**Background**

A supplier of professional cleaning equipment wants a hose-fed facade washing drone for contractors who now use lifts and ropes. Pump and water stay on the ground. The supplier also sells a crop-spraying drone and wants both to share one frame.

**Goals**

- Carry 22 kg of filled hose and hold position against 125 N of jet reaction.
- Peak lift of at least twice the full take-off weight.
- Hover for 10 minutes with the full hose, with a fifth of the charge left.
- Spray level, from at least 300 mm ahead of the rotor discs.
- One person prepares it for flight, packs it and changes the battery without tools.

**Constraints**

- Volume: 300 a year.
- Rotors within a 3.5 m square, to take off from a cordoned pavement.
- Packed for the road, without battery and hose: at most 1.5 m wide, 3.0 m long and 1.1 m high.
- Mass without battery and hose: at most 50 kg, for a two-person lift.
- Water: 200 bar, 15 L/min, through a male M22 x 1.5 pressure washer coupling.
- Battery: the supplier's 18-cell pack, 67 V, 30 Ah, 13 kg, 260 mm wide, 125 mm long and 310 mm high. It has a 20 x 6 mm upright rib on each side, with a hole for a 5 mm latch pin 18 mm above its foot, and a blade connector that faces down from an overhang at its back. It has its own main fuse.
- The frame must also take the sprayer's tank, hung at four points 415 mm apart across and 262 mm apart fore and aft.
- Outdoor work in spray and detergent, IP56.
- Obstacle sensing, a pilot's camera and a work light are needed.
- Cost: a middle-priced professional machine. Parts that wear or break in a hard landing must be replaceable singly.

**Design reasoning**

## What the hose and jet ask of the rotors

I expect about 39 kg without battery and hose, but size for 44 kg. With 13 kg of battery and 22 kg of hose that makes 79 kg, or 775 N: 194 N per rotor if there are four.

The jet pushes back with 125 N at the lance, 0.55 m below the rotors. Steady flow gives only 0.25 kg/s x 200 m/s = 50 N; I treat the rest as reserve for surges and wind. The aircraft leans 9° into it (125/775), and the couple is 69 N m nose-down. I strap the hose 250 mm behind the centre, so its weight gives 54 N m the other way.

Other load cases:
- Peak lift of 550 N on one rotor.
- Landing at 3 g on two legs: 79 x 9.81 x 3 / 2 = 1.2 kN each.
- 200 bar in the lance.

## Choices that fix the layout

| Question | Chosen | Alternative, and why it loses |
|---|---|---|
| Rotors | Four, 1,442 mm across: 6.5 m² of disc | Six of about 1,090 mm fill the 3.5 m square with 5.6 m². They need some 8% more hover power and two more folding joints |
| Arm fold | Downward, pin under the tube | An upright pin takes the lift's 380 N m as a couple at its ends. In a 60 mm high joint, 0.1 mm of play then moves the rotor by 1.2 mm |
| Frame | Box tubes bonded and bolted on milled corners | Welding softens 6061-T6 just where the arm's moment enters |
| Lance | Steel pipe in a carbon sleeve | A bare 10 x 1.5 mm pipe, 1.71 m beyond its front support, sags by wL⁴/8EI = 50 mm when full of water, before the nozzle's own weight |

Four rotors have a price: losing one means losing the aircraft. A parachute can't be counted on: beside the wall its canopy can catch, and near the ground it can't open in time. So a cordon must keep everyone, the pilot too, out of the whole area where the aircraft could come down; its width for each working height has to be worked out.

## Rotor, motor and battery

At 1,540 rpm I estimate 195 N for 12 N m. At 2,500 rpm it is 540 N for 32 N m. A direct-drive outrunner rated at 16 N m, with 40 N m at peak, covers both without gears. At 45 rpm/V, 2,500 rpm takes 56 V of the pack's 67 V. The other 11 V must cover the drop in pack, leads and windings at some 580 A; the supplier has to state the pack's.

Hover power is 12 N m x 161 rad/s = 1.9 kW per shaft. With losses that is about 33 A per motor, 130 A in all. Four fifths of 30 Ah then lasts 11 minutes.

Each motor leans 5° about its arm. This gives 195 x sin 5° = 17 N sideways at 1.13 m, or 19 N m of yaw on top of the motor's own 12 N m, for 0.4% of the lift.

At peak speed a blade pulls outward with an estimated 6.3 kN. A pivot post fixed only at its foot would carry this 11.3 mm up: 71 N m, about 270 MPa at every burst of full power. A bridge across the posts' tops therefore shares the pull. Disc springs give the blades friction, so they stay where they are folded.

## An arm that thrust holds open

The hinge pin lies 25 mm under the tube's axis. Lift of 550 N at 692 mm gives 380 N m, which presses the faces above the pin together. They are the stop. At about 45 mm above the pin they carry some 8 kN, and the 10 mm pin sees about 54 MPa in double shear.

The buckle on top holds only the arm's weight. Its sprung keeper pulls 850 N at 61 mm above the pin, or 52 N m, against about 34 N m from tube and pod. In a harder landing the keeper gives 0.5 mm and then meets solid metal. A ball lock pin secures the lever.

The arm folds 70°. At 90° the pod guard would reach 782 mm below a hinge that stands 783 mm above the floor. At 70° the rod antennas, the lowest points, clear it by about 40 mm.

The 50 x 44 mm carbon tube sees 550 N x 595 mm = 327 N m at the socket's mouth, or 67 MPa.

## Frame, battery bay and legs

The rails stand 415 mm apart to suit the tank's hangers. This leaves an open bay for tank and pack. The pack's ribs slide down grooved guides, which carry it, and an index plunger in each guide locks it. Their rest position leaves both hands free for lifting.

Yaw twists the rails, so their cable holes are round, 30 mm. With one rotor pair at peak and the other idle I estimate 190 MPa at a hole's edge, against 276 MPa yield. That is the frame's weak spot. Yaw repeats on every flight, so fatigue there has to be worked out too; if it governs, the rails need a thicker wall.

The legs lean 11° and are tied by cross bars. Sleeves and plugs keep the screws from crushing the tubes. The legs' stress in the 3 g landing, at the cross bars' screw holes, is still to be calculated.

## Water to the nozzle

At the pipe's thread root the wall is 0.89 mm: 20 MPa x 7 / (2 x 0.89) = 79 MPa. Copper rings seal both ends. The inlet is bonded in the sleeve, while the nozzle holder slides in it. Its 1.5 mm gap takes about 37 K of cooling of the steel pipe.

## Materials and processes at 300 a year

| Pieces | Material | Process, and what it asks |
|---|---|---|
| Rails, beams, legs, skids, cross bars | 6061-T6 | Sawn tube, drilled in jigs, with the rails' cable holes milled; straight pieces |
| Frame corners, tees, brackets | 6061-T6 | Milled; cutter radii in inner corners |
| Arm roots, sockets, levers, hubs | 7075-T6 | Milled; related bores in one set-up |
| Bridges, lance mount plates | 7075-T6 | Laser cut; the bridge's seats milled |
| Decks, tray, radar hoops | 5052-H32 | Laser cut, bent where needed |
| Hinge, lever and keeper pins | 42CrMo4 | Turned, nickel plated |
| Motor shaft; rotor yoke | 303 stainless; S235 | Turned |
| Blades, pod covers | PA6-GF30 | Moulded; draft |
| Nose and tail covers, tubs | PC-ABS | Moulded; draft, screws seated on metal |
| Lance pipe; nozzle holder | 304 stainless; brass | Cut and threaded; turned |

The blades number 2,400 a year and must match, which pays for moulds. They are solid, so each is moulded in two shots, a core round a bronze bush and then the blade over it, to avoid voids in the neck.

I buy the carbon tubes, stators and magnet rings, speed controllers, 6003 bearings, connectors, sensors and lamp.

## Leads through a folding joint

Two 10 mm² leads per arm run through corner, hinge and tube, out of the spray. They pass about 29 mm above the pin, so folding through 1.22 rad takes some 35 mm of lead. Waves in the tube hold more than 40 mm. A rubber bush in the corner grips them, so folding doesn't pull on the terminals. The motor branches have no fuses of their own; only the pack's fuse protects them. A shorted lead could burn, so each branch needs a fuse at the power board, slow enough for bursts of full power; its rating has to be worked out.

## Assembly and service

1. Bolt the roots to the corners; bond and bolt the frame; fit decks and boards.
2. Add legs, cross bars and skids.
3. Build each motor and arm, pin it to its root and draw the leads through.
4. Connect, close the covers, hang the lance and pressure test it.
5. Test motor directions and failsafes, then fit the blades.

An arm comes off at its hinge pin once its leads are disconnected. The lance draws out forward after four nuts and two screws.

## Check against the brief

| Target | Verdict |
|---|---|
| 22 kg hose, 125 N jet | To be tested; 194 N per rotor needed in the hover, 540 N estimated at peak |
| Lift twice the weight | To be tested; 4 x 540 x cos 5° / 775 = 2.8 |
| 10 min hover | To be tested; 11 min estimated, a thin margin |
| Spray level, 300 mm ahead | Distance met, level missed. The nozzle is 490 mm ahead when the aircraft is level, but at 125 N the 9° lean points it down by as much and leaves about 400 mm. At the steady 50 N it is 4° and about 455 mm. Near the ground, with hardly any hose in the air, 39 + 13 kg weigh 510 N: 125 N then leans the aircraft 14°. That sets the lance's length: one 150 mm shorter would leave about 200 mm, and this one leaves 200 + 150 x cos 14° = 346 mm. To spray level, the nozzle needs a tilt drive; the lance's sag under that drive has to be checked |
| Rotors within 3.5 m | Met: about 3.1 m |
| Packed size | Met: about 1.3 x 2.75 x 0.97 m, against 1.5 x 3.0 x 1.1 m |
| No tools to pack or change battery | Met: levers, lock pins and plungers. One person has yet to try it, holding an arm up with 34 / 0.69 = 49 N while shutting its lever with 75 N. The folded arms have no lock, so a padded cover and a strap for each must come in the box; neither is in the model yet. The strap ties the arm to the leg beside it, which holds it on its stop on the road |
| 50 kg | To be weighed; 39 kg expected, perhaps 45 kg, before the tilt drive is added. At 45 kg the hover lasts 11.1 x (79/80)^1.5 = 10.9 min, and at 50 kg it misses the 10 min asked: 11.1 x (79/85)^1.5 = 9.9 min, so the changes still to come must keep it to 49 kg |
| 200 bar, 15 L/min | To be pressure tested |
| Coupling, pack and tank fits | Met by size: male M22 x 1.5; 260.4 mm between guides, with 20.4 mm grooves; tank seats 415 x 262 mm apart. Questions to the buyer: where is the pack's connector, and what does the full tank weigh? The rails must be checked under it |
| IP56 | To be tested; sealed units, coated boards, booted terminals. Detergent can crack stressed PC-ABS, so the covers need a soak test |
| Camera and work light | Met: 1080p in the nose, 24 W at the front cross bar |
| Obstacle sensing | To be tested; one radar hangs under the tail and one under the nose, as ahead the pilot would otherwise have only the camera. The nose radar must be tested in spray and with the lance in its view: the nozzle lies 1.64 m ahead of it and 179 mm below its middle, only 6° off its axis |
| Parts replaceable singly | Met for blades, legs and skids; missed for the arm tubes, which are bonded in their sockets, for the lance's sleeve, bonded to inlet and hanger, and for the frame's bonded members. The sockets must be split and clamp the tubes, without glue, and a load test must show that they hold the 327 N m. Inlet and hanger must be clamped too. Question to the buyer: may the bonded frame count as one spare part? |
| Middle price | Not costed; to be priced before release |

Before any flight, with or without a hose, the blades need a spin test for flutter, soaked because wet nylon is softer, and the rails a strain test in yaw.

The model that follows has no branch fuses, tilt drive, split sockets, clamped lance fittings, or covers and straps for the folded arms yet. Its release waits for all of them, for the cordon's width, for the price and for the calculations and tests above. Next:

1. Work out the cordon, the rails' fatigue and the legs' stress, and size and draw the branch fuses.
2. Design the nozzle's tilt drive and the arms' covers and straps, and redraw the arm and lance joints.
3. Get the buyer's answers on frame, pack and tank.

design.py (build123d, millimetres) builds the pieces and their assembly, and ends with product, the parts list, where each made piece names the folder of its shop programs. Its other words: bodies: what moves as one, the first standing still; joins: how the copies of a body hold; joints: a tree, each at 0 in the pose drawn; stops: copies that meet at the end of a range; followers: pushed along until they touch; springs: their two ends; cables: drawn only; order: each copy with the way it comes from, and how far; show: about six seconds of the product at work; carries: the load of its use; yearly: how many are made in a year; spec: the ratings, loads, sizes and flows of such a product; drives: what moves each axis; tools: tool points with their payload; balances: it walks, flies, swims or balances. Part 1 of 5:

FILE: design.py
"""Hose-fed facade washing quadcopter. The nose points to -y, and +x is the aircraft's left."""

import functools
import math

from build123d import *


# Holes for metric screws
CLEAR = {3: 3.4, 4: 4.5, 5: 5.5, 6: 6.6, 8: 9}
LEAD_IN, DOWEL_GRIP = 0.5, 0.02
RIVET_NUT_HOLE, RIVET_NUT_HEAD, RIVET_NUT_RISE, RIVET_NUT_THREAD = 6, 9, 1, (5.5, 10)  # M4 with a flat head
STEP_D, STEP_HEAD_D, STEP_HEAD_H, STEP_HOLE = 7, 10, 3, 7.5  # step screws hold the PC-ABS mouldings
SPACER_D, SPACER_BORE, SPACER_HOLE = 10, 6.4, 10.2  # sleeves that keep M6 screws from crushing a tube

# Layout. An arm's own frame lies on the tube's axis above the hinge pin, with X outward.
ARM_X, ARM_Y, ARM_Z = 261, 377, 808
ARM_ANGLE, ARM_LENGTH = 38, 692
MOTOR_LEAN = 5
ARMS = [  # name, side in x, side in y, spin (1: anticlockwise from above), heading of the blades
    ("front right", -1, -1, -1, 128), ("front left", 1, -1, 1, 52), ("rear left", 1, 1, -1, 131), ("rear right", -1, 1, 1, 50)]
TUBE_D, TUBE_WALL, TUBE_BORE, TUBE_OVERHANG = 50, 3, 50.1, 20
TUBE_SLOT_X, TUBE_SLOT_L, TUBE_SLOT_W, TUBE_SLOT_R = -83.5, 24, 32, 6  # way of the leads up to the controller

# Centre frame: rails and beams of one box section, on the spigots of four corners
FRAME_Z, BOX_H, BOX_W, BOX_WALL = 775, 60, 25, 2
FRAME_TOP, FRAME_BOTTOM = FRAME_Z + BOX_H / 2, FRAME_Z - BOX_H / 2
RAIL_X, RAIL_END = 207.5, 255
BEAM_Y, BEAM_END, CORNER_BACK = 362.5, 140, 172
SPIGOT_L, SPIGOT_PLAY, SPIGOT_BOLTS, SPIGOT_HOLLOW = 46, 0.3, (10, 36), 14  # bonded with epoxy, and bolted
RAIL_SLOT_Y, RAIL_SLOT_D = 185, 30  # cable way, round because the rail twists
MID_Y, MID_H, MID_W, MID_WALL, MID_SCREWS, MID_THREAD = 150, 50, 22, 1.8, 28, 16
LEDGE_YS, LEDGE_L, LEDGE_W, LEDGE_T = (185, -135), 58, 44, 3
SEAT_YS, SEAT_L, SEAT_W, SEAT_H, SEAT_FLOOR = (72, -190), 40, 26, 27, 4
RAIL_SCREWS = 26
# The bay takes an 18S 30 Ah pack, 260 x 125 x 310 and 13 kg, with a rib 20 x 6 on each side
PACK_W, PACK_RIB_W, PACK_RIB_T, PACK_PLAY, PACK_NEWTONS = 260, 20, 6, 0.4, 130
GUIDE_Y, GUIDE_L, GUIDE_W, GUIDE_H, GUIDE_T, GUIDE_FILLET, GUIDE_FLARE = RAIL_END - sum(SPIGOT_BOLTS) / 2, 42, 90, 40, 6, 3, (3, 8)
LATCH_D, LATCH_PITCH, LATCH_THREAD, LATCH_PIN, LATCH_TRAVEL, LATCH_H = 10, 1, 17, 5, 5, 24  # an index plunger in each guide
GUIDE_FACE = RAIL_X - (PACK_W + PACK_PLAY) / 2
GUIDE_BACK = GUIDE_FACE - PACK_RIB_T - LATCH_THREAD
FLANGE_T, FLANGE_INSIDE, CORNER_R = 14, 25.5, 8.5
LEG_BOSS_IN, LEG_BOSS_OUT, EAR_SCREW = 180, 212, (188, 266)

# Arm root
ROOT_BACK, ROOT_W, ROOT_TOP, ROOT_BACK_TOP, ROOT_BOTTOM, ROOT_CHIN, ROOT_HEEL = -68, 68, 27.5, 20, -58, -38, -25
PIN_Z, PIN_D, CHEEK_R, FORK_W = -25, 10, 14, 52.2
STOP_X, FOLD_LEDGE_X, FOLD_LEDGE_Z, FOLD_RANGE, HEEL_L = -12, -6, -38.5, 70, 18  # folded, the pods hang 40 above the floor
ROOT_SCREWS = [(-25, 10), (25, 10), (-10, -48), (10, -48)]
ROOT_DOWELS, ROOT_THREAD, CABLE_BORE = [(-26, -50), (26, -50)], 19, 25
ROOT_POCKETS, ROOT_POCKET_DEPTH = [(34, 55, -12.5), (56, 42, -19)], 48  # width, height, middle
GROOVES, GROOVE_W, GROOVE_DEPTH, GROOVE_ANGLE = [(-21, -13, 72), (-33, -12, 68), (-45, -9, 58)], 4, 1.5, 58

# Arm socket and buckle
TONGUE_W, TONGUE_END, KNUCKLE_R = 50, 22, 11
SOCKET_D, SOCKET_FLATS, SOCKET_END, TUBE_START, CROSS_BOLT_X = 57, 55, 97, 25, 54
TONGUE_BORE, TONGUE_BORE_Z, TONGUE_MOUTH = 36, 2, 2
BUSH_OD, BUSH_L, BUSH_FLANGE, BUSH_WALL = 12, 9, 18, 1
LATCH_Z, LUG_W, LUG_R, LUG_HEEL = 36, 14, 7, -40
LEVER_X, SAFETY_X, LATCH_PIN_D = 11, 83, 6
KEEPER_X, KEEPER_D, KEEPER_L, KEEPER_SLOT, KEEPER_IN, KEEPER_OUT = 35, 10, 24, 10.1, 0.5, 1  # it slides so far in and out
HOOK_R, HOOK_PAST_CENTRE, HOOK_TIP_R = 16, 8, 1.5
STACK_X, STACK_L, STACK_SETS, STACK_D, STACK_BORE, STACK_T, STACK_SEAT_D = 46, 14.3, 9, 10, 5.2, 1.5, 10.2  # disc springs in threes, 15.75 long when free
LEVER_W, LEVER_GAP, LEVER_NOSE_R, LEVER_WEB_Z, LEVER_RANGE = 24.6, 14.4, 8, 44.5, 37
LEVER_BACK = [(14, 54), (38, 55), (70, 50), (99, 50), (99, 45), (91, 28)]
PIN_HEAD_D, PIN_HEAD_H, LEVER_HEAD_D, PIN_PLAY = 16, 3, 13, 0.06  # the play is before plating
KEEPER_R = (KEEPER_D - PIN_PLAY) / 2
SAFETY_GRIP, SAFETY_TIP, SAFETY_BALL, SAFETY_OVER, SAFETY_HOLE = 25, 7, 2.2, 7, 6.1  # a ball lock pin
BALL_X, BALL_Z, BALL_TRAVEL = (SAFETY_OVER - SAFETY_BALL) / 2, -SAFETY_GRIP - SAFETY_BALL / 2, 0.6
SAFETY_HANDLE_D, SAFETY_HANDLE_L, SAFETY_BUTTON_D, SAFETY_BUTTON_L = 11, 20, 6, 3

# Motor pod. Its frame lies where the motor's axis meets the tube's.
CLAMP_W, CLAMP_H, CLAMP_L, CLAMP_GAP, CLAMP_BOLTS, CLAMP_XS = 74, 31.5, 22, 1, 62, (-109, 5)
PLATE_T, PLATE_R, PLATE_TAIL, PLATE_TAIL_W = 8, 50, -133, 76
PLATE_TOP = CLAMP_H + PLATE_T
BASE_D, BASE_HUB_D, BASE_RING_D, BASE_SPOKE, BASE_PCD, BASE_PILOT_D = 100, 45, 90, 12, 68, 44
STATOR_D, STATOR_H, STATOR_BORE, STATOR_Z, STATOR_SLOTS = 139, 25, 96, 60, 36
BEARING_BORE, BEARING_D, BEARING_W, BEARING_ZS = 17, 35, 10, (42, 75)  # 6003, sealed on both sides
BEARING_TOP, BASE_TOP, BASE_LIP_D = BEARING_ZS[1] + BEARING_W, 90, 31
CLIP_GROOVE_D, CLIP_GROOVE_W, CLIP_T = 37, 1.6, 1.5  # DIN 472
BELL_D, BELL_BORE, BELL_BOTTOM, BELL_SEAM, BELL_TOP = 152, 147, 51, 93, 102
BELL_SPIGOT, BELL_WEB, BELL_BEVEL, BELL_SLOTS, BELL_SLOT_L, BELL_SLOT_W, BELL_SLOT_R = 6, 3, 6, 20, 15, 5, 72.5
BELL_PINS, BELL_PIN_D, BELL_PIN_L, BELL_PIN_Z = 4, 2, 6, 90
MAGNETS, MAGNET_T, MAGNET_LEDGE = 42, 3.3, 1
COLLAR_D, COLLAR_L = BASE_LIP_D - 0.6, 7  # on the shaft's spacer
SPACER_L, SHAFT_END = BEARING_ZS[1] - BEARING_ZS[0] - BEARING_W, BEARING_ZS[0] + 0.5  # the shaft ends short of its washer
SHAFT_FLANGE_D, SHAFT_FLANGE_T, SHAFT_NECK_D, SHAFT_PILOT_D, SHAFT_PILOT_H = 50, 7, 22, 20, 9
HUB_D, HUB_W, HUB_WING_Z, HUB_TOP, HUB_PCD = 56, 42, 111, 115, 38
POST_D, POST_PLAY, POST_FILLET, POST_SEAT, POST_THREAD = 14, 0.05, 1, 2.5, 19
PIVOT_X, BLADE_ROOT_D, BLADE_ROOT_T, DRAG_WASHER_D, DRAG_WASHER_BORE, DRAG_WASHER_T = 46, 42, 18, 36, 14.4, 1
BLADE_BUSH_D, BLADE_BUSH_WAIST_D, BLADE_BUSH_WAIST_L = 18, 17, 6
DISC_D, DISC_BORE, DISC_T, DISC_FREE, DISC_FITTED, SHIM_D, SHIM_T = 28, 14.2, 0.8, 1.8, 1.3, 20, 1  # disc spring and shim under a blade's root
BLADE_Z = HUB_TOP + DISC_FITTED + SHIM_T + BLADE_ROOT_T / 2
BRIDGE_Z, BRIDGE_T, BRIDGE_WAIST = BLADE_Z + BLADE_ROOT_T / 2 + DRAG_WASHER_T, 6, 22
POST_TOP = BRIDGE_Z + POST_SEAT
# Neck and aerofoil are solid, and the aerofoil is a tenth of its chord thick: wet, the blade is free of flutter up to 3,200 rpm
BLADE = [  # from the pivot: station, leading edge, trailing edge, height of the chord's middle, rise from trailing to leading edge, thickness
    (10, 18, -18, 0, 0, 16), (30, 16, -16, 0, 2, 14), (60, 18, -24, 0, 12, 12), (100, 22, -52, -1, 28, 10), (140, 24, -66, 0, 36, 9.2), (200, 25, -60, 4, 28, 8.8),
    (300, 24, -52, 8, 18, 8), (400, 21, -45, 7, 12, 6.8), (500, 16, -38, 2, 8, 5.5), (580, 9, -34, -7, 5, 4.2), (640, 1, -32, -16, 3.5, 3), (675, -10, -32, -23, 2, 2.2)]
BLADE_ARCH, BLADE_NOSE = 0.035, 0.7  # the share of its chord by which the aerofoil's arch rises, and how far its thickness is drawn forward
# A blade is moulded in two shots, the second over a core of the same nylon, so that neck and root are solid without voids
CORE_STATIONS, CORE_SHARE, CORE_LEAD, CORE_TRAIL, CORE_ROOT_D = 9, 0.36, 0.08, (0.9, 0.64), 36  # shares of the blade's thickness and chord, at neck and aerofoil
GATE_SIZE, GATE_STUB = 3, 0.2  # behind the root
ESC_X, ESC_L, ESC_W, ESC_H = -110, 48, 104, 30
ESC_SCREWS, HOOD_SCREWS, SINK_SCREWS, CLAMP_COVER_SCREWS = (36, 58), 60, 36, 92
SINK_L, SINK_H, SINK_Z, SINK_BASE, SINK_DEPTH, SINK_FIN, SINK_FINS = 56, 36, 49, 3, 15, 1.6, 5
POD_WALL, POD_SEAM, POD_FLOOR, POD_TOP, POD_BACK, FOOT_BOTTOM = 2.4, 27, -26, 49, -79, -43
GUARD_SCREWS, COLLAR_SCREW, ROD_X = [(42, 45), (-33, 59)], (-33, 75), 50
POD_DRAIN_D, GUARD_DRAIN_Y, CLAMP_COVER_DRAIN_Y = 4, 24, 32  # a drain at each side of a floor, as the pods lean either way
ROD_D, ROD_L = 8, 112

# Faceted mouldings: each facet is a point (x, y, z), the bearing of its normal from +x and the normal's rise; all are mirrored in x.
# In the pod's mouldings the mirror is in y.
GUARD = [(90, 0, POD_SEAM, 0, -15), (63, 63, POD_SEAM, 45, -16), (0, 87, POD_SEAM, 90, -15), (-66, 66, POD_SEAM, 135, -13), (0, 0, POD_FLOOR, 0, -90)]
GUARD_FOOT = [(72, 0, POD_FLOOR, 0, -12), (66, 32, POD_FLOOR, 45, -16), (60, 37, POD_FLOOR, 90, -22), (30, 0, POD_FLOOR, 180, -15), (0, 0, FOOT_BOTTOM, 0, -90)]
COLLAR = [(90, 0, POD_SEAM, 0, 27), (63, 63, POD_SEAM, 45, 22), (0, 87, POD_SEAM, 90, 13), (-66, 66, POD_SEAM, 135, 26), (0, 0, POD_TOP, 0, 90)]
HOOD = [(-81, 0, 40, 0, 1), (-139, 0, 40, 180, 1), (0, 62, 40, 90, 1), (0, 54, 72, 90, 45), (0, 0, 73.5, 0, 90)]
HOOD_RIM, HOOD_WALL, HOOD_RIB_Y, HOOD_RIB_L, HOOD_RIB_W, HOOD_RIB_H = 5, 2, 42, 50, 16, 4
CLAMP_COVER_RIM = HOOD_RIM - 0.4
CLAMP_COVER = [(-81, 0, HOOD_RIM, 0, -8), (-139, 0, HOOD_RIM, 180, -8), (0, 62, HOOD_RIM, 90, -25), (0, 0, FOOT_BOTTOM, 0, -90)]

# Nose and tail. Their frames have +Y outward; the nose's is turned half round.
COVER_WALL, COVER_R = 2.5, 9
NOSE_RIM, TAIL_RIM = 770, FRAME_TOP
NOSE = [(0, 476, NOSE_RIM, 90, 2), (183, 427, NOSE_RIM, 57, 2), (183, 427, NOSE_RIM, 7, 1.5), (0, 286, NOSE_RIM, 270, 2), (0, 472, 874, 90, 68),
        (100, 472, 872, 50, 62), (184, 380, 872, 18, 35), (0, 0, 924, 0, 90)]
NOSE_RIDGE = [(0, 464, 876, 90, 65.5), (0, 0, 936, 0, 90), (52, 333, 936, 52, 57.5), (0, 318, 936, 270, 62), (110, 0, 900, 0, 2), (0, 296, 900, 270, 2), (0, 466, 870, 90, 2)]
NOSE_PANEL, NOSE_PANEL_DEPTH, NOSE_LIP = [(80, 880), (59, 819)], 1.2, (78, 8)
EAR = [(223, 0, FRAME_TOP, 0, 4), (165, 0, FRAME_TOP, 180, 2), (0, 254, FRAME_TOP, 270, 4), (0, 326, FRAME_TOP, 90, 4), (0, 0, 838, 0, 90)]
ANTENNA_X, ANTENNA_Y, ANTENNA_Z, ANTENNA_D, ANTENNA_H, ANTENNA_BOSS_D = 150, BEAM_Y, 922, 38, 51, 43
ANTENNA_SKIRT_D, ANTENNA_SKIRT_ZS, ANTENNA_SKIRT_SLOPE = 70, (871, 912), 19
MAST_D, MAST_L, MAST_THREAD, MAST_HOLE_D, MAST_HOLE_Z, MAST_STUD_L = 18, ANTENNA_Z - COVER_WALL - FRAME_TOP, 13, 10, 80, 20
COVER_SCREWS, COVER_THREAD, COVER_WELL_D = [EAR_SCREW, (ANTENNA_X, ANTENNA_Y)], 12, 12.8  # in each corner; at the nose a mast stands on the second
TAIL = [(0, 442, TAIL_RIM, 90, 2), (191, 402, TAIL_RIM, 62, 2), (191, 402, TAIL_RIM, 5, 2), (0, 298, TAIL_RIM, 270, 2), (0, 0, 868, 0, 90),
        (150, 0, 868, 0, 66), (0, 388, 868, 90, 62)]
TAIL_NOTCH_W, TAIL_NOTCH_Y, TAIL_CHANNEL_W, TAIL_CHANNEL_Z = 170, 380, 100, 856
NOSE_TUB_RIM, TAIL_TUB_RIM, TUB_BAY_Y, TUB_STEP_Y = 804, 811, 304, 380
NOSE_TUB = [(0, 471, NOSE_TUB_RIM, 90, -1), (178.5, 424, NOSE_TUB_RIM, 57, -1), (178.5, 424, NOSE_TUB_RIM, 7, -1), (0, TUB_BAY_Y, 743, 270, -2),
            (0, 470, 732, 90, -27), (177, 423, 736, 57, -25), (177, 423, 738, 7, -14), (0, 0, 631, 0, -90)]
TAIL_TUB = [(0, 438, TAIL_TUB_RIM, 90, -1), (187, 399.5, TAIL_TUB_RIM, 62, -1), (187, 399.5, TAIL_TUB_RIM, 5, -1), (0, TUB_BAY_Y, 743, 270, -2),
            (0, 436, 735, 90, -12), (185, 398, 742, 5, -39), (0, 0, 624, 0, -90)]
NOSE_FLOOR, TAIL_FLOOR = NOSE_TUB[-1][2], TAIL_TUB[-1][2]
TOWERS, TOWER_D = [(98, 394), (70, 320)], 15
RECESS_TOP, RECESS_W, RECESS_BACK, SURROUND_T, SURROUND_PLAY = 704, 92, 410, 1.5, 0.4
CHIN, CHIN_W = (0, 465, 722, 90, -31), 176  # the sunk facet round the recess
CAMERA_TOP = RECESS_TOP - SURROUND_T
CAMERA_W, CAMERA_L, CAMERA_H, CAMERA_Y, CAMERA_Z, CAMERA_SCREWS = 70, 36, 38, 436, 671, 40
CAMERA_BRACKET_W, CAMERA_BRACKET_H, BRACKET_HEADS = 84, 11, 72
PLUG_HOLE = 16  # it passes a signal plug
CAMERA_HOLES = [(-CAMERA_SCREWS / 2, STEP_HOLE), (0, PLUG_HOLE), (CAMERA_SCREWS / 2, STEP_HOLE)]  # screws and lead
DECK_T, DECK_W, DECK_Y, DECK_FRONT, DECK_FLANGE, BEND_R = 2, 380, 298, 408, 47, 2
DECK_Z = FRAME_BOTTOM - DECK_T
GROMMETS = [(128, 326), (19, 322)]  # the leads' ways through a deck
GROMMET_HOLE, GLAND_HOLE, GROMMET_LIP = 30, 20.2, 2
POWER_WAYS, FEED_WAY, SIGNAL_WAYS = 9, (-10.5, 0), {"front": (-5, 5), "rear": (5, -5), "feed": (-5, -5), "lamp": (5, 5)}  # places in an outer grommet, with x outward
GLAND_D, GLAND_PITCH, GLAND_THREAD, GLAND_FLATS, GLAND_H, GLAND_NUT = 20, 1.5, 8, 25, 27, (26, 6)

# Electrics
BOARD_L, BOARD_W, BOARD_T, BOARD_R, BOARD_Y, BOARD_SCREWS, BOARD_DROP = 160, 66, 2.4, 3, 372, (100, 56), 20
BOARD_Z = DECK_Z - BOARD_DROP
TERMINAL_PITCH, TERMINAL_HOLE, BOOT_WALL, BOOT_GRIP = 2.54, 1.6, 1.2, 0.1
TERMINAL_PLACES, TERMINAL_LEGS, TERMINAL_W, TERMINAL_H = [(-19, 18), (19, 18)], 8, 22, 16  # the pack's plus and minus; eight legs by eight
LUG_PALM, LUG_T, LUG_BARREL_D, LUG_BARREL = 19, 3, 12.5, (14, 32)
ARM_TERMINAL_X, ARM_TERMINAL_YS, ARM_TERMINAL_LEGS, ARM_TERMINAL_W, ARM_TERMINAL_H = 64, {1: 8.5, -1: 25.5}, 5, 13, 10  # an arm's plus and minus
ARM_LUG_PALM, ARM_LUG_T, ARM_LUG_BARREL_D, ARM_LUG_X, ARM_LUG_H = 12, 2, 8, 12, 20
SOCKET_SIZES, SOCKET_H, PLUG_H = {2: (8.1, 7), 3: (8.4, 9), 4: (8.4, 11), 6: (12.8, 9.8)}, 17.4, 24  # JST JWPF, by their ways
# Each supply has a plug of its own size: the pack's feed two ways, CAN alone three, 12 V four, and 5 V six
SOCKET_WAYS = {"feed": 2, "front right": 3, "front left": 3, "rear left": 3, "rear right": 3, "radar": 4, "radio": 4, "camera": 4, "lamp": 4, "flight controller": 6, "nose radar": 4}
SIGNAL_PLACES = {"feed": (37, -27), "front right": (-70, -20), "front left": (70, -20), "rear left": (22, -20), "rear right": (-22, -20),
                 "radar": (-36, -21), "radio": (-48, 12), "camera": (-70, 12), "lamp": (72, 26), "flight controller": (0, -20), "nose radar": (0, -2)}
FEED_PLACE = (0, -24)
MAIN_D, POWER_D, PHASE_D, SIGNAL_D, COAX_D, LANYARD_D = 10.5, 6.5, 4, 3.5, 2.5, 1.2  # leads
POWER_LANE, SIGNAL_LANE = POWER_D / 2 + 0.3, 8.8  # side by side in an arm
SLACK_FROM, SLACK_STEP, SLACK_RISE, SLACK_BENDS = 125, 42, 16, 9  # they lie in waves in the tube, which gives the 40 mm that folding takes
TRAY_L, TRAY_W, TRAY_T, TRAY_Y = 236, 84, 2, 392
PILOT_SIZE, PILOT_PAD, MODULE_SIZE, MODULE_X, MODULE_Y, MODULE_SCREWS = (76, 54, 22), 3, (46, 44, 18), 80, 408, 30
CONNECTOR_W, CONNECTOR_L, CONNECTOR_H, CONNECTOR_Z, CONNECTOR_SCREWS, CONNECTOR_SCREW_Z = 96, 34, 40, 794, 112, 788
CRUSH_SLEEVE_D = 8

# Landing gear. A leg's frame lies on the skid's axis, with Z up the leg.
SKID_X, LEG_Y, LEG_LEAN, LEG_D, LEG_WALL, LEG_SEAT_D = 360, 278, 11, 30, 2, 30.1
SKID_WALL, SKID_SEAT_D = 1.5, 30.3
FOOT_D, FOOT_L, FOOT_R, FOOT_BORE = 56, 24, 5, 28.5
SKID_Z = FOOT_D / 2
TEE_D, TEE_L, TEE_SHOULDER, TEE_SPIGOT, TEE_BOLT = 46, 36, 24, 34, 42
SKID_L = 2 * (LEG_Y + FOOT_L) + TEE_L
LEG_TOP, LEG_SCREWS, LEG_PLUG_L = 785, (744, 772), 54
BAR_Z, BAR_W, BAR_WALL, BAR_END, BAR_PITCH = 419, 20, 2, 251, 42
BAR_INSERT_W, BAR_INSERT_L = 15.6, 60
BAR_INSERT_X = BAR_END - BAR_INSERT_L / 2
BAR_BOLTS = (BAR_INSERT_X - BAR_PITCH / 2, BAR_INSERT_X + BAR_PITCH / 2)
BAR_LEG = round((BAR_Z - SKID_Z) / math.cos(math.radians(LEG_LEAN)))
BRACKET_W, BRACKET_FROM, BRACKET_TO, BRACKET_SLOT_END, BRACKET_SLOT_W, BRACKET_SLOT_R = 26, 188, 272, 257, 20.4, 5.2

# Lance
LANCE_Z, SLEEVE_D, SLEEVE_BORE, SLEEVE_BACK, SLEEVE_FRONT = 380, 22, 19, 405, -1965
PIPE_D, PIPE_WALL, PIPE_PITCH, PIPE_THREAD, PIPE_REACH = 10, 1.5, 1, 14, 8
HOLDER_Y = SLEEVE_FRONT - 1.5  # the holder slides in the sleeve as the pipe warms and cools
FITTING_SPIGOT, PIPE_SEAT_D, SEAL_D, SEAL_L, WATER_WAY = 25, 10.3, 8.8, 3, 6
INLET_D, INLET_BODY, INLET_THREAD_D, INLET_THREAD_L = 28, 22, 22, 16  # M22 x 1.5 pressure washer coupling
HOLDER_D, HOLDER_L, HOLDER_FLATS, HOLDER_COLLAR = 30, 48, 25, 6
NOZZLE_THREAD_D, NOZZLE_PITCH, NOZZLE_THREAD_L = 13.157, 1.337, 11  # G1/4
SHIELD_L, SHIELD_W, SHIELD_T, SHIELD_Y, SHIELD_POSTS = 96, 46, 1.5, HOLDER_Y - 2, (38, 86)
MOUNT_YS, MOUNT_W, MOUNT_WAIST, MOUNT_PAD = (96, 324), 92, 68, 56
MOUNT_TOP_T, MOUNT_LOW_T, MOUNT_H, MOUNT_POSTS, MOUNT_POST_D = 5, 3, 64, (80, 40), 8
MOUNT_TOP_Z = BAR_Z - BAR_W / 2 - MOUNT_TOP_T
JAW_W, JAW_L, JAW_GAP, JAW_BOLTS = 66, 30, 2, 40
LOWER_JAW_H = 22  # with its nuts off it drops on the low plate, and the inlet passes between the jaws
HANGER_Y, HANGER_W, HANGER_T, HANGER_BORE, HANGER_SCREWS, HANGER_THREAD = 18 - LEG_Y, 30, 8, 22.3, 20, 10  # behind the front cross bar
STRAP_Y = 250  # slots for the hose's strap

# Light bar and radars
LAMP_L, LAMP_W, LAMP_H, LAMP_Y, LAMP_Z, LAMP_FEET, LAMP_PLATE_T = 304, 36, 52, -314, 450, 162, 3
RADAR_W, RADAR_L, RADAR_H, RADAR_Y, RADAR_Z = 124, 26, 104, 386, 552
NOSE_RADAR_Y = 370  # between the tub's drain and the camera's recess
HOOP_T, HOOP_W, HOOP_H, HOOP_SCREWS, RADAR_SCREWS = 2, 30, 128, 80, 60

UP = (Align.CENTER, Align.CENTER, Align.MIN)
DOWN = (Align.CENTER, Align.CENTER, Align.MAX)


# ---------------------------------------------------------------- helpers
def both(points):
    """Each point and its mirror image in x."""
    return [(side * x, *rest) for x, *rest in points for side in (-1, 1)]


def across(points):
    """Each point and its mirror image in y."""
    return [(x, side * y) for x, y in points for side in (-1, 1)]


def grid(x, y, at=(0, 0)):
    """The corners of a rectangle."""
    return [(at[0] + i * x / 2, at[1] + j * y / 2) for i in (-1, 1) for j in (-1, 1)]


def circle_of(count, pcd, start=0):
    return [tuple(Vector(pcd / 2, 0).rotate(Axis.Z, start + 360 * k / count))[:2] for k in range(count)]


def tangent(point, centre, radius, side):
    """Where a line from the point touches the circle; side 1 lies anticlockwise of the point."""
    way = Vector(point) - Vector(centre)
    return tuple(Vector(centre) + way.normalized().rotate(Axis.Z, side * math.degrees(math.acos(radius / way.length))) * radius)[:2]


def corners(sketch):
    """The vertices at which a sketch's outline has a kink."""
    ends = [(e.position_at(t), e.tangent_at(t)) for e in sketch.edges() for t in (0, 1)]
    kinked = lambda ways: abs(ways[0].dot(ways[1])) < 0.999
    return [v for v in sketch.vertices() if kinked([way for p, way in ends if (p - Vector(v)).length < 1e-4])]


def turned(profile):
    """A solid of revolution about Z from (radius, z) points."""
    with BuildPart() as part:
        with BuildSketch(Plane.XZ):
            Polygon(*profile, align=None)
        revolve(axis=Axis.Z)
    return part.part


def ring(bore, outside, length):
    return turned([(bore / 2, 0), (outside / 2, 0), (outside / 2, length), (bore / 2, length)])


def bored(d, depth, lead=0.0, point=False):
    """The room of a hole that goes down from z = 0, with a lead-in chamfer or a drill's point."""
    r = d / 2
    mouth = [(0, 0), (r + lead, 0), (r, -lead)] if lead else [(0, 0), (r, 0)]
    return turned([*mouth, (r, -depth), (0, -depth - (r * math.tan(math.radians(20)) if point else 0))])


def tapped(d, thread, pitch):
    """The room of a blind tapped hole: the thread at its major diameter, and the tap drill's run beyond it."""
    r, core, end = d / 2, round(d - pitch, 1) / 2, thread + 3 * pitch
    return turned([(0, 0), (r, 0), (r, -thread), (core, -thread), (core, -end), (0, -end - core * math.tan(math.radians(20)))])


def cone(d, z0, z1, draft):
    """A round boss or core pin, d across at z0, that narrows by the draft on its way to z1."""
    return turned([(0, z0), (d / 2, z0), (d / 2 - abs(z1 - z0) * math.tan(math.radians(draft)), z1), (0, z1)])


def faceted(facets, rim, radius, wall=0.0, mirror_in="x"):
    """A convex moulding bounded by its facets and open at the height rim; with a wall, the room inside it."""
    flip = {"x": (-1, 1), "y": (1, -1), None: (1, 1)}[mirror_in]
    rises = max(f[4] for f in facets) > 45
    with BuildPart() as part:
        with Locations((0, 0, rim)):
            Box(1400, 1400, 400, align=UP if rises else DOWN)
        for x, y, z, bearing, rise in facets:
            way = Vector(1, 0, 0).rotate(Axis.Y, -rise).rotate(Axis.Z, bearing)
            for i, j in ((1, 1), flip):
                normal = Vector(i * way.X, j * way.Y, way.Z)
                split(bisect_by=Plane(Vector(i * x, j * y, z) - normal * wall, z_dir=normal), keep=Keep.BOTTOM)
                if abs(way.X if mirror_in == "x" else way.Y) < 1e-6 or not mirror_in:
                    break
        if radius > wall:
            fillet([e for e in part.edges() if abs(e.center().Z - rim) > 1e-3], radius - wall)
    return part.part


def wedge(half_width, y0, y1, z0, z1, draft, radius=0.0):
    """A block between y0 and y1, half_width to each side at z0, that narrows by the draft on its way to z1."""
    loss = 2 * abs(z1 - z0) * math.tan(math.radians(draft))
    with BuildPart() as part:
        for z, less in ((z0, 0), (z1, loss)):
            with BuildSketch(Plane.XY.offset(z)):
                with Locations((0, (y0 + y1) / 2)):
                    Rectangle(2 * half_width - less, y1 - y0 - less)
        loft(ruled=True)
        if radius:
            fillet([e for e in part.edges() if min(z0, z1) + 1e-3 < e.center().Z < max(z0, z1) - 1e-3], radius)
    return part.part


def arm_place(side_x, side_y):
    return Pos(side_x * ARM_X, side_y * ARM_Y, ARM_Z) * Rot(0, 0, math.degrees(math.atan2(side_y * math.sin(math.radians(ARM_ANGLE)), side_x * math.cos(math.radians(ARM_ANGLE)))))


def leg_place(side_x, side_y):
    return Pos(side_x * SKID_X, side_y * LEG_Y, SKID_Z) * Rot(0, 0, 90 - 90 * side_x) * Rot(0, -LEG_LEAN, 0)


def spot(place, *point):
    """A point of a frame, in the frame that holds it."""
    return (place * Pos(*point)).position


X_OUT, X_IN, Y_OUT, Y_IN, FLIP = Rot(0, 90, 0), Rot(0, -90, 0), Rot(-90, 0, 0), Rot(90, 0, 0), Rot(180, 0, 0)  # they turn +Z to +X, -X, +Y, -Y and -Z


# ---------------------------------------------------------------- covers and tubs
def root_notch(side):
    """Room for an arm root in the wall of a cover."""
    return arm_place(side, 1) * Pos(ROOT_BACK - FLANGE_T - 2, 0, 0) * Rot(0, 0, -90) * wedge(ROOT_W / 2 + 6, -16, 70, -50, ROOT_BACK_TOP + 3, 3)


def ears(rim, wall=0.0):
    ear = faceted(EAR, rim, 6, wall, None)
    return [ear, ear.mirror(Plane.YZ)]


def cover_well():
    return cone(COVER_WELL_D, EAR[-1][2] + 60, FRAME_TOP + COVER_WALL, 0.7)


def cover_boss():
    return cone(COVER_WELL_D + 4, TAIL[4][2], FRAME_TOP, 0.7)


def cover_hole():
    return cone(STEP_HOLE, FRAME_TOP - 1, FRAME_TOP + 5, 1)


def nose_panel(wall=0.0):
    """The sunk panel in the front; with a wall, the step that it makes inside."""
    front = Plane((0, NOSE[0][1] - NOSE_PANEL_DEPTH - wall, NOSE_RIM - wall), x_dir=(-1, 0, 0), z_dir=Vector(0, 1, 0).rotate(Axis.X, NOSE[0][4]))
    with BuildPart() as part:
        with BuildSketch(front) as panel:
            Polygon(*[(side * (x + wall), z - NOSE_RIM) for side in (1, -1) for x, z in NOSE_PANEL[::side]], align=None)
            fillet(panel.vertices().group_by(Axis.Y)[0], 10)
        extrude(amount=5, dir=front.z_dir)
    return part.part


@functools.cache
def nose_cover_body():
    """The nose cover as a solid block: what the mould's cavity forms."""
    with BuildPart() as part:
        add(faceted(NOSE, NOSE_RIM, COVER_R))
        add(faceted(NOSE_RIDGE, 850, 0))
        add(ears(FRAME_TOP))
        with Locations(both([(ANTENNA_X, ANTENNA_Y)])):
            add(cone(ANTENNA_BOSS_D + 2, 874, ANTENNA_Z, 1.2))
            add(cone(ANTENNA_SKIRT_D, *ANTENNA_SKIRT_ZS, ANTENNA_SKIRT_SLOPE))
        with Locations(both([EAR_SCREW])):
            add(cover_well(), mode=Mode.SUBTRACT)
        add(nose_panel(), mode=Mode.SUBTRACT)
    return part.part


@functools.cache
def nose_cover_room():
    """What the mould's core forms: the inside, and the notches and holes that open from it."""
    with BuildPart() as part:
        add(faceted(NOSE, NOSE_RIM - 1, COVER_R, COVER_WALL))
        add(faceted(NOSE_RIDGE, 850, 0, COVER_WALL))
        add(nose_panel(COVER_WALL), mode=Mode.SUBTRACT)
        add(ears(FRAME_TOP - 1, COVER_WALL))
        with Locations(both([(ANTENNA_X, ANTENNA_Y)])):
            add(cone(ANTENNA_BOSS_D + 2 - 2 * COVER_WALL, 868, ANTENNA_Z - COVER_WALL, 1.2))
            add(cone(ANTENNA_SKIRT_D - 2 * COVER_WALL, ANTENNA_SKIRT_ZS[0] - 1, ANTENNA_SKIRT_ZS[1] - 1, ANTENNA_SKIRT_SLOPE))
            add(cone(12.6, ANTENNA_Z - 5, ANTENNA_Z + 1, 1))
        for side in (-1, 1):
            with Locations((side * 200, 0)):  # over the frame's corners
                add(wedge(80, 220, 421, NOSE_RIM - 1, FRAME_TOP, 35))
            add(root_notch(side))
        with Locations(both([EAR_SCREW])):
            add(cover_boss(), mode=Mode.SUBTRACT)
            add(cover_hole())
        add(wedge(NOSE_LIP[0] + NOSE_LIP[1], 450, 500, NOSE_RIM - 1, NOSE_RIM + NOSE_LIP[1], 45))
    return part.part


def make_nose_cover():
    with BuildPart() as part:
        add(nose_cover_body())
        add(nose_cover_room(), mode=Mode.SUBTRACT)
    return part.part


def tail_hollows(wall=0.0):
    """The notch round the battery connector and the channel across the top."""
    return [wedge(TAIL_NOTCH_W / 2 + wall + 2, 250, TAIL_NOTCH_Y + wall + 2, 880, TAIL_RIM - 2, 1.5, 8 + wall),
            wedge(TAIL_CHANNEL_W / 2 + wall + 10, 300, 520, 880, TAIL_CHANNEL_Z - wall, 25)]


@functools.cache
def tail_cover_body():
    with BuildPart() as part:
        add(faceted(TAIL, TAIL_RIM, COVER_R))
        add(ears(FRAME_TOP))
        for hollow in tail_hollows():
            add(hollow, mode=Mode.SUBTRACT)
        with Locations(both(COVER_SCREWS)):
            add(cover_well(), mode=Mode.SUBTRACT)
    return part.part


@functools.cache
def tail_cover_room():
    with BuildPart() as part:
        add(faceted(TAIL, TAIL_RIM - 1, COVER_R, COVER_WALL))
        add(ears(FRAME_TOP - 1, COVER_WALL))
        for hollow in tail_hollows(COVER_WALL):
            add(hollow, mode=Mode.SUBTRACT)
        for side in (-1, 1):
            add(root_notch(side))
        with Locations(both(COVER_SCREWS)):
            add(cover_boss(), mode=Mode.SUBTRACT)
            add(cover_hole())
    return part.part


def make_tail_cover():
    with BuildPart() as part:
        add(tail_cover_body())
        add(tail_cover_room(), mode=Mode.SUBTRACT)
    return part.part


def camera_recess(wall=0.0):
    return wedge(RECESS_W / 2 + wall + 24, RECESS_BACK - wall - 16, 540, 620, RECESS_TOP + wall, 16, 8 + wall)


def tub_chin(wall=0.0):
    """The sunk facet round the recess; with a wall, the step that it makes inside."""
    normal = Vector(0, 1, 0).rotate(Axis.X, CHIN[4])
    with BuildPart() as part:
        add(wedge(CHIN_W / 2 + wall, 380, 540, 620, CHIN[2] + 20, 8))
        split(bisect_by=Plane(Vector(CHIN[:3]) - normal * wall, z_dir=normal), keep=Keep.TOP)
    return part.part


@functools.cache
def tub_body(nose):
    """A tub as a solid block, with the wells in which its screws go up to the deck."""
    facets, rim = (NOSE_TUB, NOSE_TUB_RIM) if nose else (TAIL_TUB, TAIL_TUB_RIM)
    with BuildPart() as part:
        add(faceted(facets, rim, COVER_R))
        with Locations(both(TOWERS)):
            add(cone(TOWER_D, 620, DECK_Z - COVER_WALL, 1), mode=Mode.SUBTRACT)
        if nose:
            add(tub_chin(), mode=Mode.SUBTRACT)
            add(camera_recess(), mode=Mode.SUBTRACT)
    return part.part


@functools.cache
def tub_room(nose):
    facets, rim = (NOSE_TUB, NOSE_TUB_RIM) if nose else (TAIL_TUB, TAIL_TUB_RIM)
    with BuildPart() as part:
        add(faceted(facets, rim + 1, COVER_R, COVER_WALL))
        add(wedge(240, 260, TUB_STEP_Y + 4, rim + 1, DECK_Z, 3))  # the rim steps down under the frame
        with Locations(both(TOWERS)):
            add(cone(TOWER_D + 4.4, 620, DECK_Z, 1), mode=Mode.SUBTRACT)
            add(cone(STEP_HOLE, DECK_Z + 1, DECK_Z - 5, 1))
        if nose:
            add(tub_chin(COVER_WALL), mode=Mode.SUBTRACT)
            add(camera_recess(COVER_WALL), mode=Mode.SUBTRACT)
            for x, d in CAMERA_HOLES:
                with Locations((x, CAMERA_Y)):
                    add(cone(d + 0.3, RECESS_TOP + 5, RECESS_TOP - 1, 1))
        for x, d in ((-HOOP_SCREWS / 2, CLEAR[4]), (0, PLUG_HOLE), (HOOP_SCREWS / 2, CLEAR[4])):  # for the radar's hoop and lead
            with Locations((x, NOSE_RADAR_Y if nose else RADAR_Y)):
                add(cone(d + 0.3, facets[-1][2] + 5, facets[-1][2] - 1, 1))
        with Locations((60, 345)):  # drain
            add(cone(9, facets[-1][2] + 5, facets[-1][2] - 1, 1))
    return part.part


def make_nose_tub():
    with BuildPart() as part:
        add(tub_body(True))
        add(tub_room(True), mode=Mode.SUBTRACT)
    return part.part


def within_recess(depth):
    return Pos(0, 0, SURROUND_PLAY) * camera_recess(-SURROUND_PLAY - depth)


def make_camera_surround():
    """The dark lining of the recess, clamped between the tub and the camera's neck."""
    with BuildPart() as part:
        add(within_recess(0))
        add(within_recess(SURROUND_T), mode=Mode.SUBTRACT)
        add(faceted(NOSE_TUB, NOSE_TUB_RIM, COVER_R), mode=Mode.INTERSECT)
        for x, d in CAMERA_HOLES:
            with Locations((x, CAMERA_Y, RECESS_TOP)):
                Hole(d / 2)
    return part.part


def make_tail_tub():
    with BuildPart() as part:
        add(tub_body(False))
        add(tub_room(False), mode=Mode.SUBTRACT)
    return part.part


# ---------------------------------------------------------------- the pod's mouldings
def pod_back(z0, z1):
    """What is left open toward the controller."""
    return Rot(0, 0, 90) * wedge(120, -POD_BACK - abs(z1 - z0) * math.tan(math.radians(3)), 200, z0, z1, 3)


def guard_tower():
    return cone(14, POD_FLOOR + 1, CLAMP_H, 0.7)


def guard_well():
    return cone(10, POD_FLOOR - 1, CLAMP_H - POD_WALL, 0.7)


@functools.cache
def pod_guard_body():
    with BuildPart() as part:
        add(faceted(GUARD, POD_SEAM, 4, 0, "y"))
        add(faceted(GUARD_FOOT, POD_FLOOR + 1, 4, 0, "y"))
        with Locations(across(GUARD_SCREWS)):  # screw wells
            add(guard_tower())
            add(guard_well(), mode=Mode.SUBTRACT)
    return part.part


@functools.cache
def pod_guard_room():
    with BuildPart() as part:
        add(faceted(GUARD, POD_SEAM + 1, 4, POD_WALL, "y"))
        add(faceted(GUARD_FOOT, POD_FLOOR + POD_WALL + 1, 4, POD_WALL, "y"))
        add(pod_back(POD_SEAM + 1, POD_FLOOR - 1))
        add(Rot(0, 0, 90) * wedge(CLAMP_W / 2 + 3, -TUBE_OVERHANG - 3, 110, POD_FLOOR + 5, POD_FLOOR - 1, 3, 4))  # round tube and clamp
        with Locations(across(GUARD_SCREWS)):
            add(guard_tower(), mode=Mode.SUBTRACT)
            add(cone(CLEAR[4] + 0.3, CLAMP_H + 1, CLAMP_H - POD_WALL - 1, 1))
        with Locations((ROD_X, 0)):
            add(cone(6.7, FOOT_BOTTOM + 4, FOOT_BOTTOM - 1, 1))
        with Locations(across([(ROD_X, GUARD_DRAIN_Y)])):  # drains
            add(cone(POD_DRAIN_D, FOOT_BOTTOM + 4, FOOT_BOTTOM - 1, 1))
    return part.part


def make_pod_guard():
    with BuildPart() as part:
        add(pod_guard_body())
        add(pod_guard_room(), mode=Mode.SUBTRACT)
    return part.part


@functools.cache
def pod_collar_body():
    with BuildPart() as part:
        add(faceted(COLLAR, POD_SEAM, 3, 0, "y"))
        with Locations(across([COLLAR_SCREW])):
            add(cone(8.6, POD_TOP + 1, PLATE_TOP + POD_WALL, 1), mode=Mode.SUBTRACT)
    return part.part


@functools.cache
def pod_collar_room():
    with BuildPart() as part:
        add(faceted(COLLAR, POD_SEAM - 1, 3, POD_WALL, "y"))
        add(pod_back(POD_SEAM - 1, POD_TOP + 1))
        add(cone(BELL_D - 8, POD_TOP - 5, POD_TOP + 1, 2))  # cooling air for the motor
        with Locations(across([COLLAR_SCREW])):
            add(cone(12.6, POD_TOP + 1, PLATE_TOP, 1), mode=Mode.SUBTRACT)
            add(cone(CLEAR[4] + 0.3, PLATE_TOP - 1, PLATE_TOP + 4, 1))
    return part.part


def make_pod_collar():
    with BuildPart() as part:
        add(pod_collar_body())
        add(pod_collar_room(), mode=Mode.SUBTRACT)
    return part.part


def hood_rib(wall=0.0):
    """One of the two ribs on the hood's top; with a wall, the hollow under it."""
    top, inset = HOOD[-1][2], 0.8 * wall
    return wedge(HOOD_RIB_L / 2 - inset, inset - HOOD_RIB_W / 2, HOOD_RIB_W / 2 - inset, top - 1 - wall, top + HOOD_RIB_H - wall, 30)


@functools.cache
def controller_hood_body():
    with BuildPart() as part:
        add(faceted(HOOD, HOOD_RIM, 4, 0, "y"))
        with Locations(across([(ESC_X, HOOD_RIB_Y)])):
            add(hood_rib())
    return part.part


@functools.cache
def controller_hood_room():
    with BuildPart() as part:
        add(faceted(HOOD, HOOD_RIM - 1, 4, HOOD_WALL, "y"))
        with Locations(across([(ESC_X, HOOD_RIB_Y)])):
            add(hood_rib(HOOD_WALL))
        add(Rot(0, 0, 90) * wedge(PLATE_TAIL_W / 2 + 4, 60, 160, HOOD_RIM - 1, PLATE_TOP + 1, 3))  # over plate and clamp
        add(Rot(0, 0, 90) * wedge(SINK_L / 2 + 5, 120, 160, HOOD_RIM - 1, SINK_Z + SINK_H / 2 + 1, 3))  # round the heat sink
        add(Rot(0, 0, 90) * wedge(16, 60, 100, HOOD_RIM - 1, PLATE_TOP + 9, 3))  # over the phase leads
        with Locations(across([(ESC_X, HOOD_SCREWS / 2)])):
            add(cone(8, HOOD[-1][2] - 1, PLATE_TOP + ESC_H, 2), mode=Mode.SUBTRACT)
            add(cone(CLEAR[3] + 0.3, PLATE_TOP + ESC_H - 1, HOOD[-1][2] + 1, 1))
    return part.part


def make_controller_hood():
    with BuildPart() as part:
        add(controller_hood_body())
        add(controller_hood_room(), mode=Mode.SUBTRACT)
    return part.part


def clamp_cover_tower():
    return cone(15.4, FOOT_BOTTOM, PLATE_TOP, 1)


def clamp_cover_well():
    return cone(11, FOOT_BOTTOM - 1, PLATE_TOP - POD_WALL, 1)


CLAMP_COVER_PLACES = across([(ESC_X, CLAMP_COVER_SCREWS / 2)])


@functools.cache
def clamp_cover_body():
    with BuildPart() as part:
        add(faceted(CLAMP_COVER, CLAMP_COVER_RIM, 4, 0, "y"))
        with Locations(CLAMP_COVER_PLACES):  # its screws go up into the controller
            add(clamp_cover_tower().split(Plane.XY.offset(CLAMP_COVER_RIM)))
            add(clamp_cover_well(), mode=Mode.SUBTRACT)
    return part.part


@functools.cache
def clamp_cover_room():
    r = TUBE_D / 2 + 1
    with BuildPart() as part:
        add(faceted(CLAMP_COVER, CLAMP_COVER_RIM + 1, 4, POD_WALL, "y"))
        with BuildSketch(Plane.YZ.offset(ESC_X)):  # round the tube
            mouth = (r + 0.5, CLAMP_COVER_RIM + 1)
            Circle(r)
            Polygon(tangent(mouth, (0, 0), r, -1), mouth, (-mouth[0], mouth[1]), tangent((-mouth[0], mouth[1]), (0, 0), r, 1), align=None)
            with Locations((0, mouth[1])):
                Rectangle(TUBE_D * 2, TUBE_D, align=(Align.CENTER, Align.MAX), mode=Mode.INTERSECT)
        extrude(amount=ESC_L, both=True)
        with Locations(CLAMP_COVER_PLACES):
            add(clamp_cover_tower(), mode=Mode.SUBTRACT)
            add(cone(CLEAR[4] + 0.3, PLATE_TOP + 1, PLATE_TOP - POD_WALL - 1, 1))
        with Locations(across([(ESC_X, CLAMP_COVER_DRAIN_Y)])):  # drains
            add(cone(POD_DRAIN_D, FOOT_BOTTOM + 4, FOOT_BOTTOM - 1, 1))
    return part.part


def make_clamp_cover():
    """The tapered cover under the controller's hood, round the inner clamp."""
    with BuildPart() as part:
        add(clamp_cover_body())
        add(clamp_cover_room(), mode=Mode.SUBTRACT)
    return part.part


# ---------------------------------------------------------------- blades
def foil_share(x):
    """0 at the round neck, and 1 where the aerofoil is fully formed."""
    return min(max((x - 30) / 70, 0), 1)


def blade_arch(along, x, lead, trail, z, rise, _):
    """The point of a section's arch at that share of the chord behind the leading edge."""
    arch = foil_share(x) ** 2 * BLADE_ARCH * (lead - trail) * 4 * along * (1 - along)
    return Vector(x, lead + (trail - lead) * along, z + rise * (0.5 - along) + arch)


def blade_depth(along, *row):
    """A section's thickness at that share of the chord: round at the neck, and thickest further forward outboard."""
    forward = foil_share(row[0]) * BLADE_NOSE
    return 2 * math.sqrt(along * (1 - along)) * (1 + forward * (1 - 2 * along)) / (1 + forward / 5) * row[-1]


def blade_middle(along, *row):
    """Halfway between a section's face and its back, which is the fuller outboard."""
    return blade_arch(along, *row) + Vector(0, 0, foil_share(row[0]) * blade_depth(along, *row) / 4)


def core_middle(along, *row):
    """The same at that share of the core's width."""
    trail = CORE_TRAIL[0] + (CORE_TRAIL[1] - CORE_TRAIL[0]) * foil_share(row[0]) ** 2
    return blade_middle(CORE_LEAD + (trail - CORE_LEAD) * along, *row)


def core_depth(along, *row):
    return 2 * math.sqrt(along * (1 - along)) * CORE_SHARE * row[-1]


def blade_section(middle, depth, row):
    """A section of the blade or its core, across X."""
    places = [(1 - math.cos(k * math.pi / 8)) / 2 for k in range(9)]
    halves = [[middle(along, *row) + Vector(0, 0, side * depth(along, *row) / 2) for along in places] for side in (1, -1)]
    return Face(Wire([Edge.make_spline(points, parameters=list(range(9))) for points in halves]))


def blade_root(diameter, thickness):
    """The disc round the pivot, with draft to both sides and the stub of its gate."""
    r, t = diameter / 2, thickness / 2
    with BuildPart() as part:
        add(turned([(0, -t), (r - 0.3, -t), (r, 0), (r - 0.3, t), (0, t)]))
        with Locations((GATE_SIZE / 2 - r - GATE_STUB, 0, 0)):
            Box(GATE_SIZE, GATE_SIZE, GATE_SIZE)
    return part.part


def bush_outline():
    """The outside of a blade's bush, from below; the nylon grips it by its waist."""
    r, waist, t, half = BLADE_BUSH_D / 2, BLADE_BUSH_WAIST_D / 2, BLADE_ROOT_T / 2, BLADE_BUSH_WAIST_L / 2
    return [(r, -t), (r, -half), (waist, -half), (waist, half), (r, half), (r, t)]


def make_blade_bush():
    """The blade's root is moulded round it"""
    bore, t = POST_D / 2, BLADE_ROOT_T / 2
    return turned([(bore, LEAD_IN - t), (bore + LEAD_IN, -t), *bush_outline(), (bore + LEAD_IN, t), (bore, t - LEAD_IN)])


@functools.cache
def make_blade_core_ccw():
    """The first shot, round the bush's waist"""
    with BuildPart() as part:
        loft([blade_section(core_middle, core_depth, row) for row in BLADE[:CORE_STATIONS]], ruled=True)
        add(blade_root(CORE_ROOT_D, BLADE_BUSH_WAIST_L))
        Hole(BLADE_BUSH_WAIST_D / 2)
    return part.part


def make_blade_core_cw():
    with BuildPart() as part:
        add(make_blade_core_ccw())
        mirror(about=Plane.XZ, mode=Mode.REPLACE)
    return part.part

@functools.cache
def blade_body():
    """An anticlockwise blade as a solid block: what the second mould forms."""
    with BuildPart() as part:
        loft([blade_section(blade_middle, blade_depth, row) for row in BLADE])
        add(blade_root(BLADE_ROOT_D, BLADE_ROOT_T))
    return part.part


@functools.cache
def make_blade_ccw():
    """Two of them give 195 N at 1,540 rpm for the hover, and 540 N for 32 N m at 2,500 rpm, where each pulls 6.3 kN."""
    with BuildPart() as part:
        add(blade_body())
        Hole(BLADE_BUSH_D / 2)
        add(make_blade_core_ccw(), mode=Mode.SUBTRACT)
    return part.part


def make_blade_cw():
    with BuildPart() as part:
        add(make_blade_ccw())
        mirror(about=Plane.XZ, mode=Mode.REPLACE)
    return part.part


# ---------------------------------------------------------------- centre frame
def box_tube(length, w, h, wall):
    """A box section along X, w across and h high."""
    with BuildPart() as part:
        with BuildSketch(Plane.YZ):
            RectangleRounded(w, h, wall / 2)
            Rectangle(w - 2 * wall, h - 2 * wall, mode=Mode.SUBTRACT)
        extrude(amount=length / 2, both=True)
    return part.part


def rail_screws():
    """Where ledges and seats are screwed to a rail, along it."""
    return [y + side * RAIL_SCREWS / 2 for y in LEDGE_YS + SEAT_YS for side in (-1, 1)]


def make_side_rail():
    """Along X, with its inner wall toward +Y; the left rail is the right one turned over."""
    with BuildPart() as part:
        add(box_tube(2 * RAIL_END, BOX_W, BOX_H, BOX_WALL))
        with Locations(both([(RAIL_END - x, 0) for x in SPIGOT_BOLTS])):
            Hole(CLEAR[6] / 2)
        with Locations([(x, 0) for x in rail_screws()]):
            Hole(RIVET_NUT_HOLE / 2)
        with BuildSketch(Plane.XZ):  # the leads' way in and out
            with Locations(both([(RAIL_SLOT_Y, 0)])):
                Circle(RAIL_SLOT_D / 2)
            with Locations(across([(MID_Y, MID_SCREWS / 2)])):
                Circle(CLEAR[6] / 2)
        extrude(amount=-BOX_W, mode=Mode.SUBTRACT)
        with BuildSketch(Plane.XZ):  # the mid beam's screws pass through the outer wall
            with Locations(across([(MID_Y, MID_SCREWS / 2)])):
                Circle(11 / 2)
        extrude(amount=BOX_W, mode=Mode.SUBTRACT)
    return part.part


def make_cross_beam():
    with BuildPart() as part:
        add(box_tube(2 * BEAM_END, BOX_W, BOX_H, BOX_WALL))
        with Locations(both([(BEAM_END - x, 0) for x in SPIGOT_BOLTS])):
            Hole(CLEAR[6] / 2)
        for d, wall in ((CLEAR[5], 1), (CRUSH_SLEEVE_D + 0.2, -1)):  # the connector's bolts, and their sleeves in the back wall
            with BuildSketch(Plane.XZ):
                with Locations(both([(CONNECTOR_SCREWS / 2, CONNECTOR_SCREW_Z - FRAME_Z)])):
                    Circle(d / 2)
            extrude(amount=wall * BOX_W, mode=Mode.SUBTRACT)
    return part.part


def mid_beam_section():
    """A hollow extrusion with two screw ports, each on a web across it."""
    with BuildSketch() as sketch:
        RectangleRounded(MID_W, MID_H, 2)
        with BuildSketch(mode=Mode.SUBTRACT) as rooms:
            Rectangle(MID_W - 2 * MID_WALL, MID_H - 2 * MID_WALL)
            with Locations(across([(0, MID_SCREWS / 2)])):
                Circle(5, mode=Mode.SUBTRACT)
                Rectangle(MID_W, MID_WALL, mode=Mode.SUBTRACT)
            fillet(rooms.vertices(), 0.8)
        with Locations(across([(0, MID_SCREWS / 2)])):
            Circle(2.5, mode=Mode.SUBTRACT)
    return sketch.sketch


def make_mid_beam():
    half = RAIL_X - BOX_W / 2
    with BuildPart() as part:
        with BuildSketch(Plane.YZ):
            add(mid_beam_section())
        extrude(amount=half, both=True)
        for x, turn in ((half, X_OUT), (-half, X_IN)):
            with Locations([Pos(x, 0, side * MID_SCREWS / 2) * turn for side in (-1, 1)]):
                Cylinder(3, MID_THREAD, align=DOWN, mode=Mode.SUBTRACT)
    return part.part


def corner_seat(side):
    """The frame of the face on which an arm root is bolted."""
    return arm_place(side, 1) * Pos(ROOT_BACK, 0, 0)
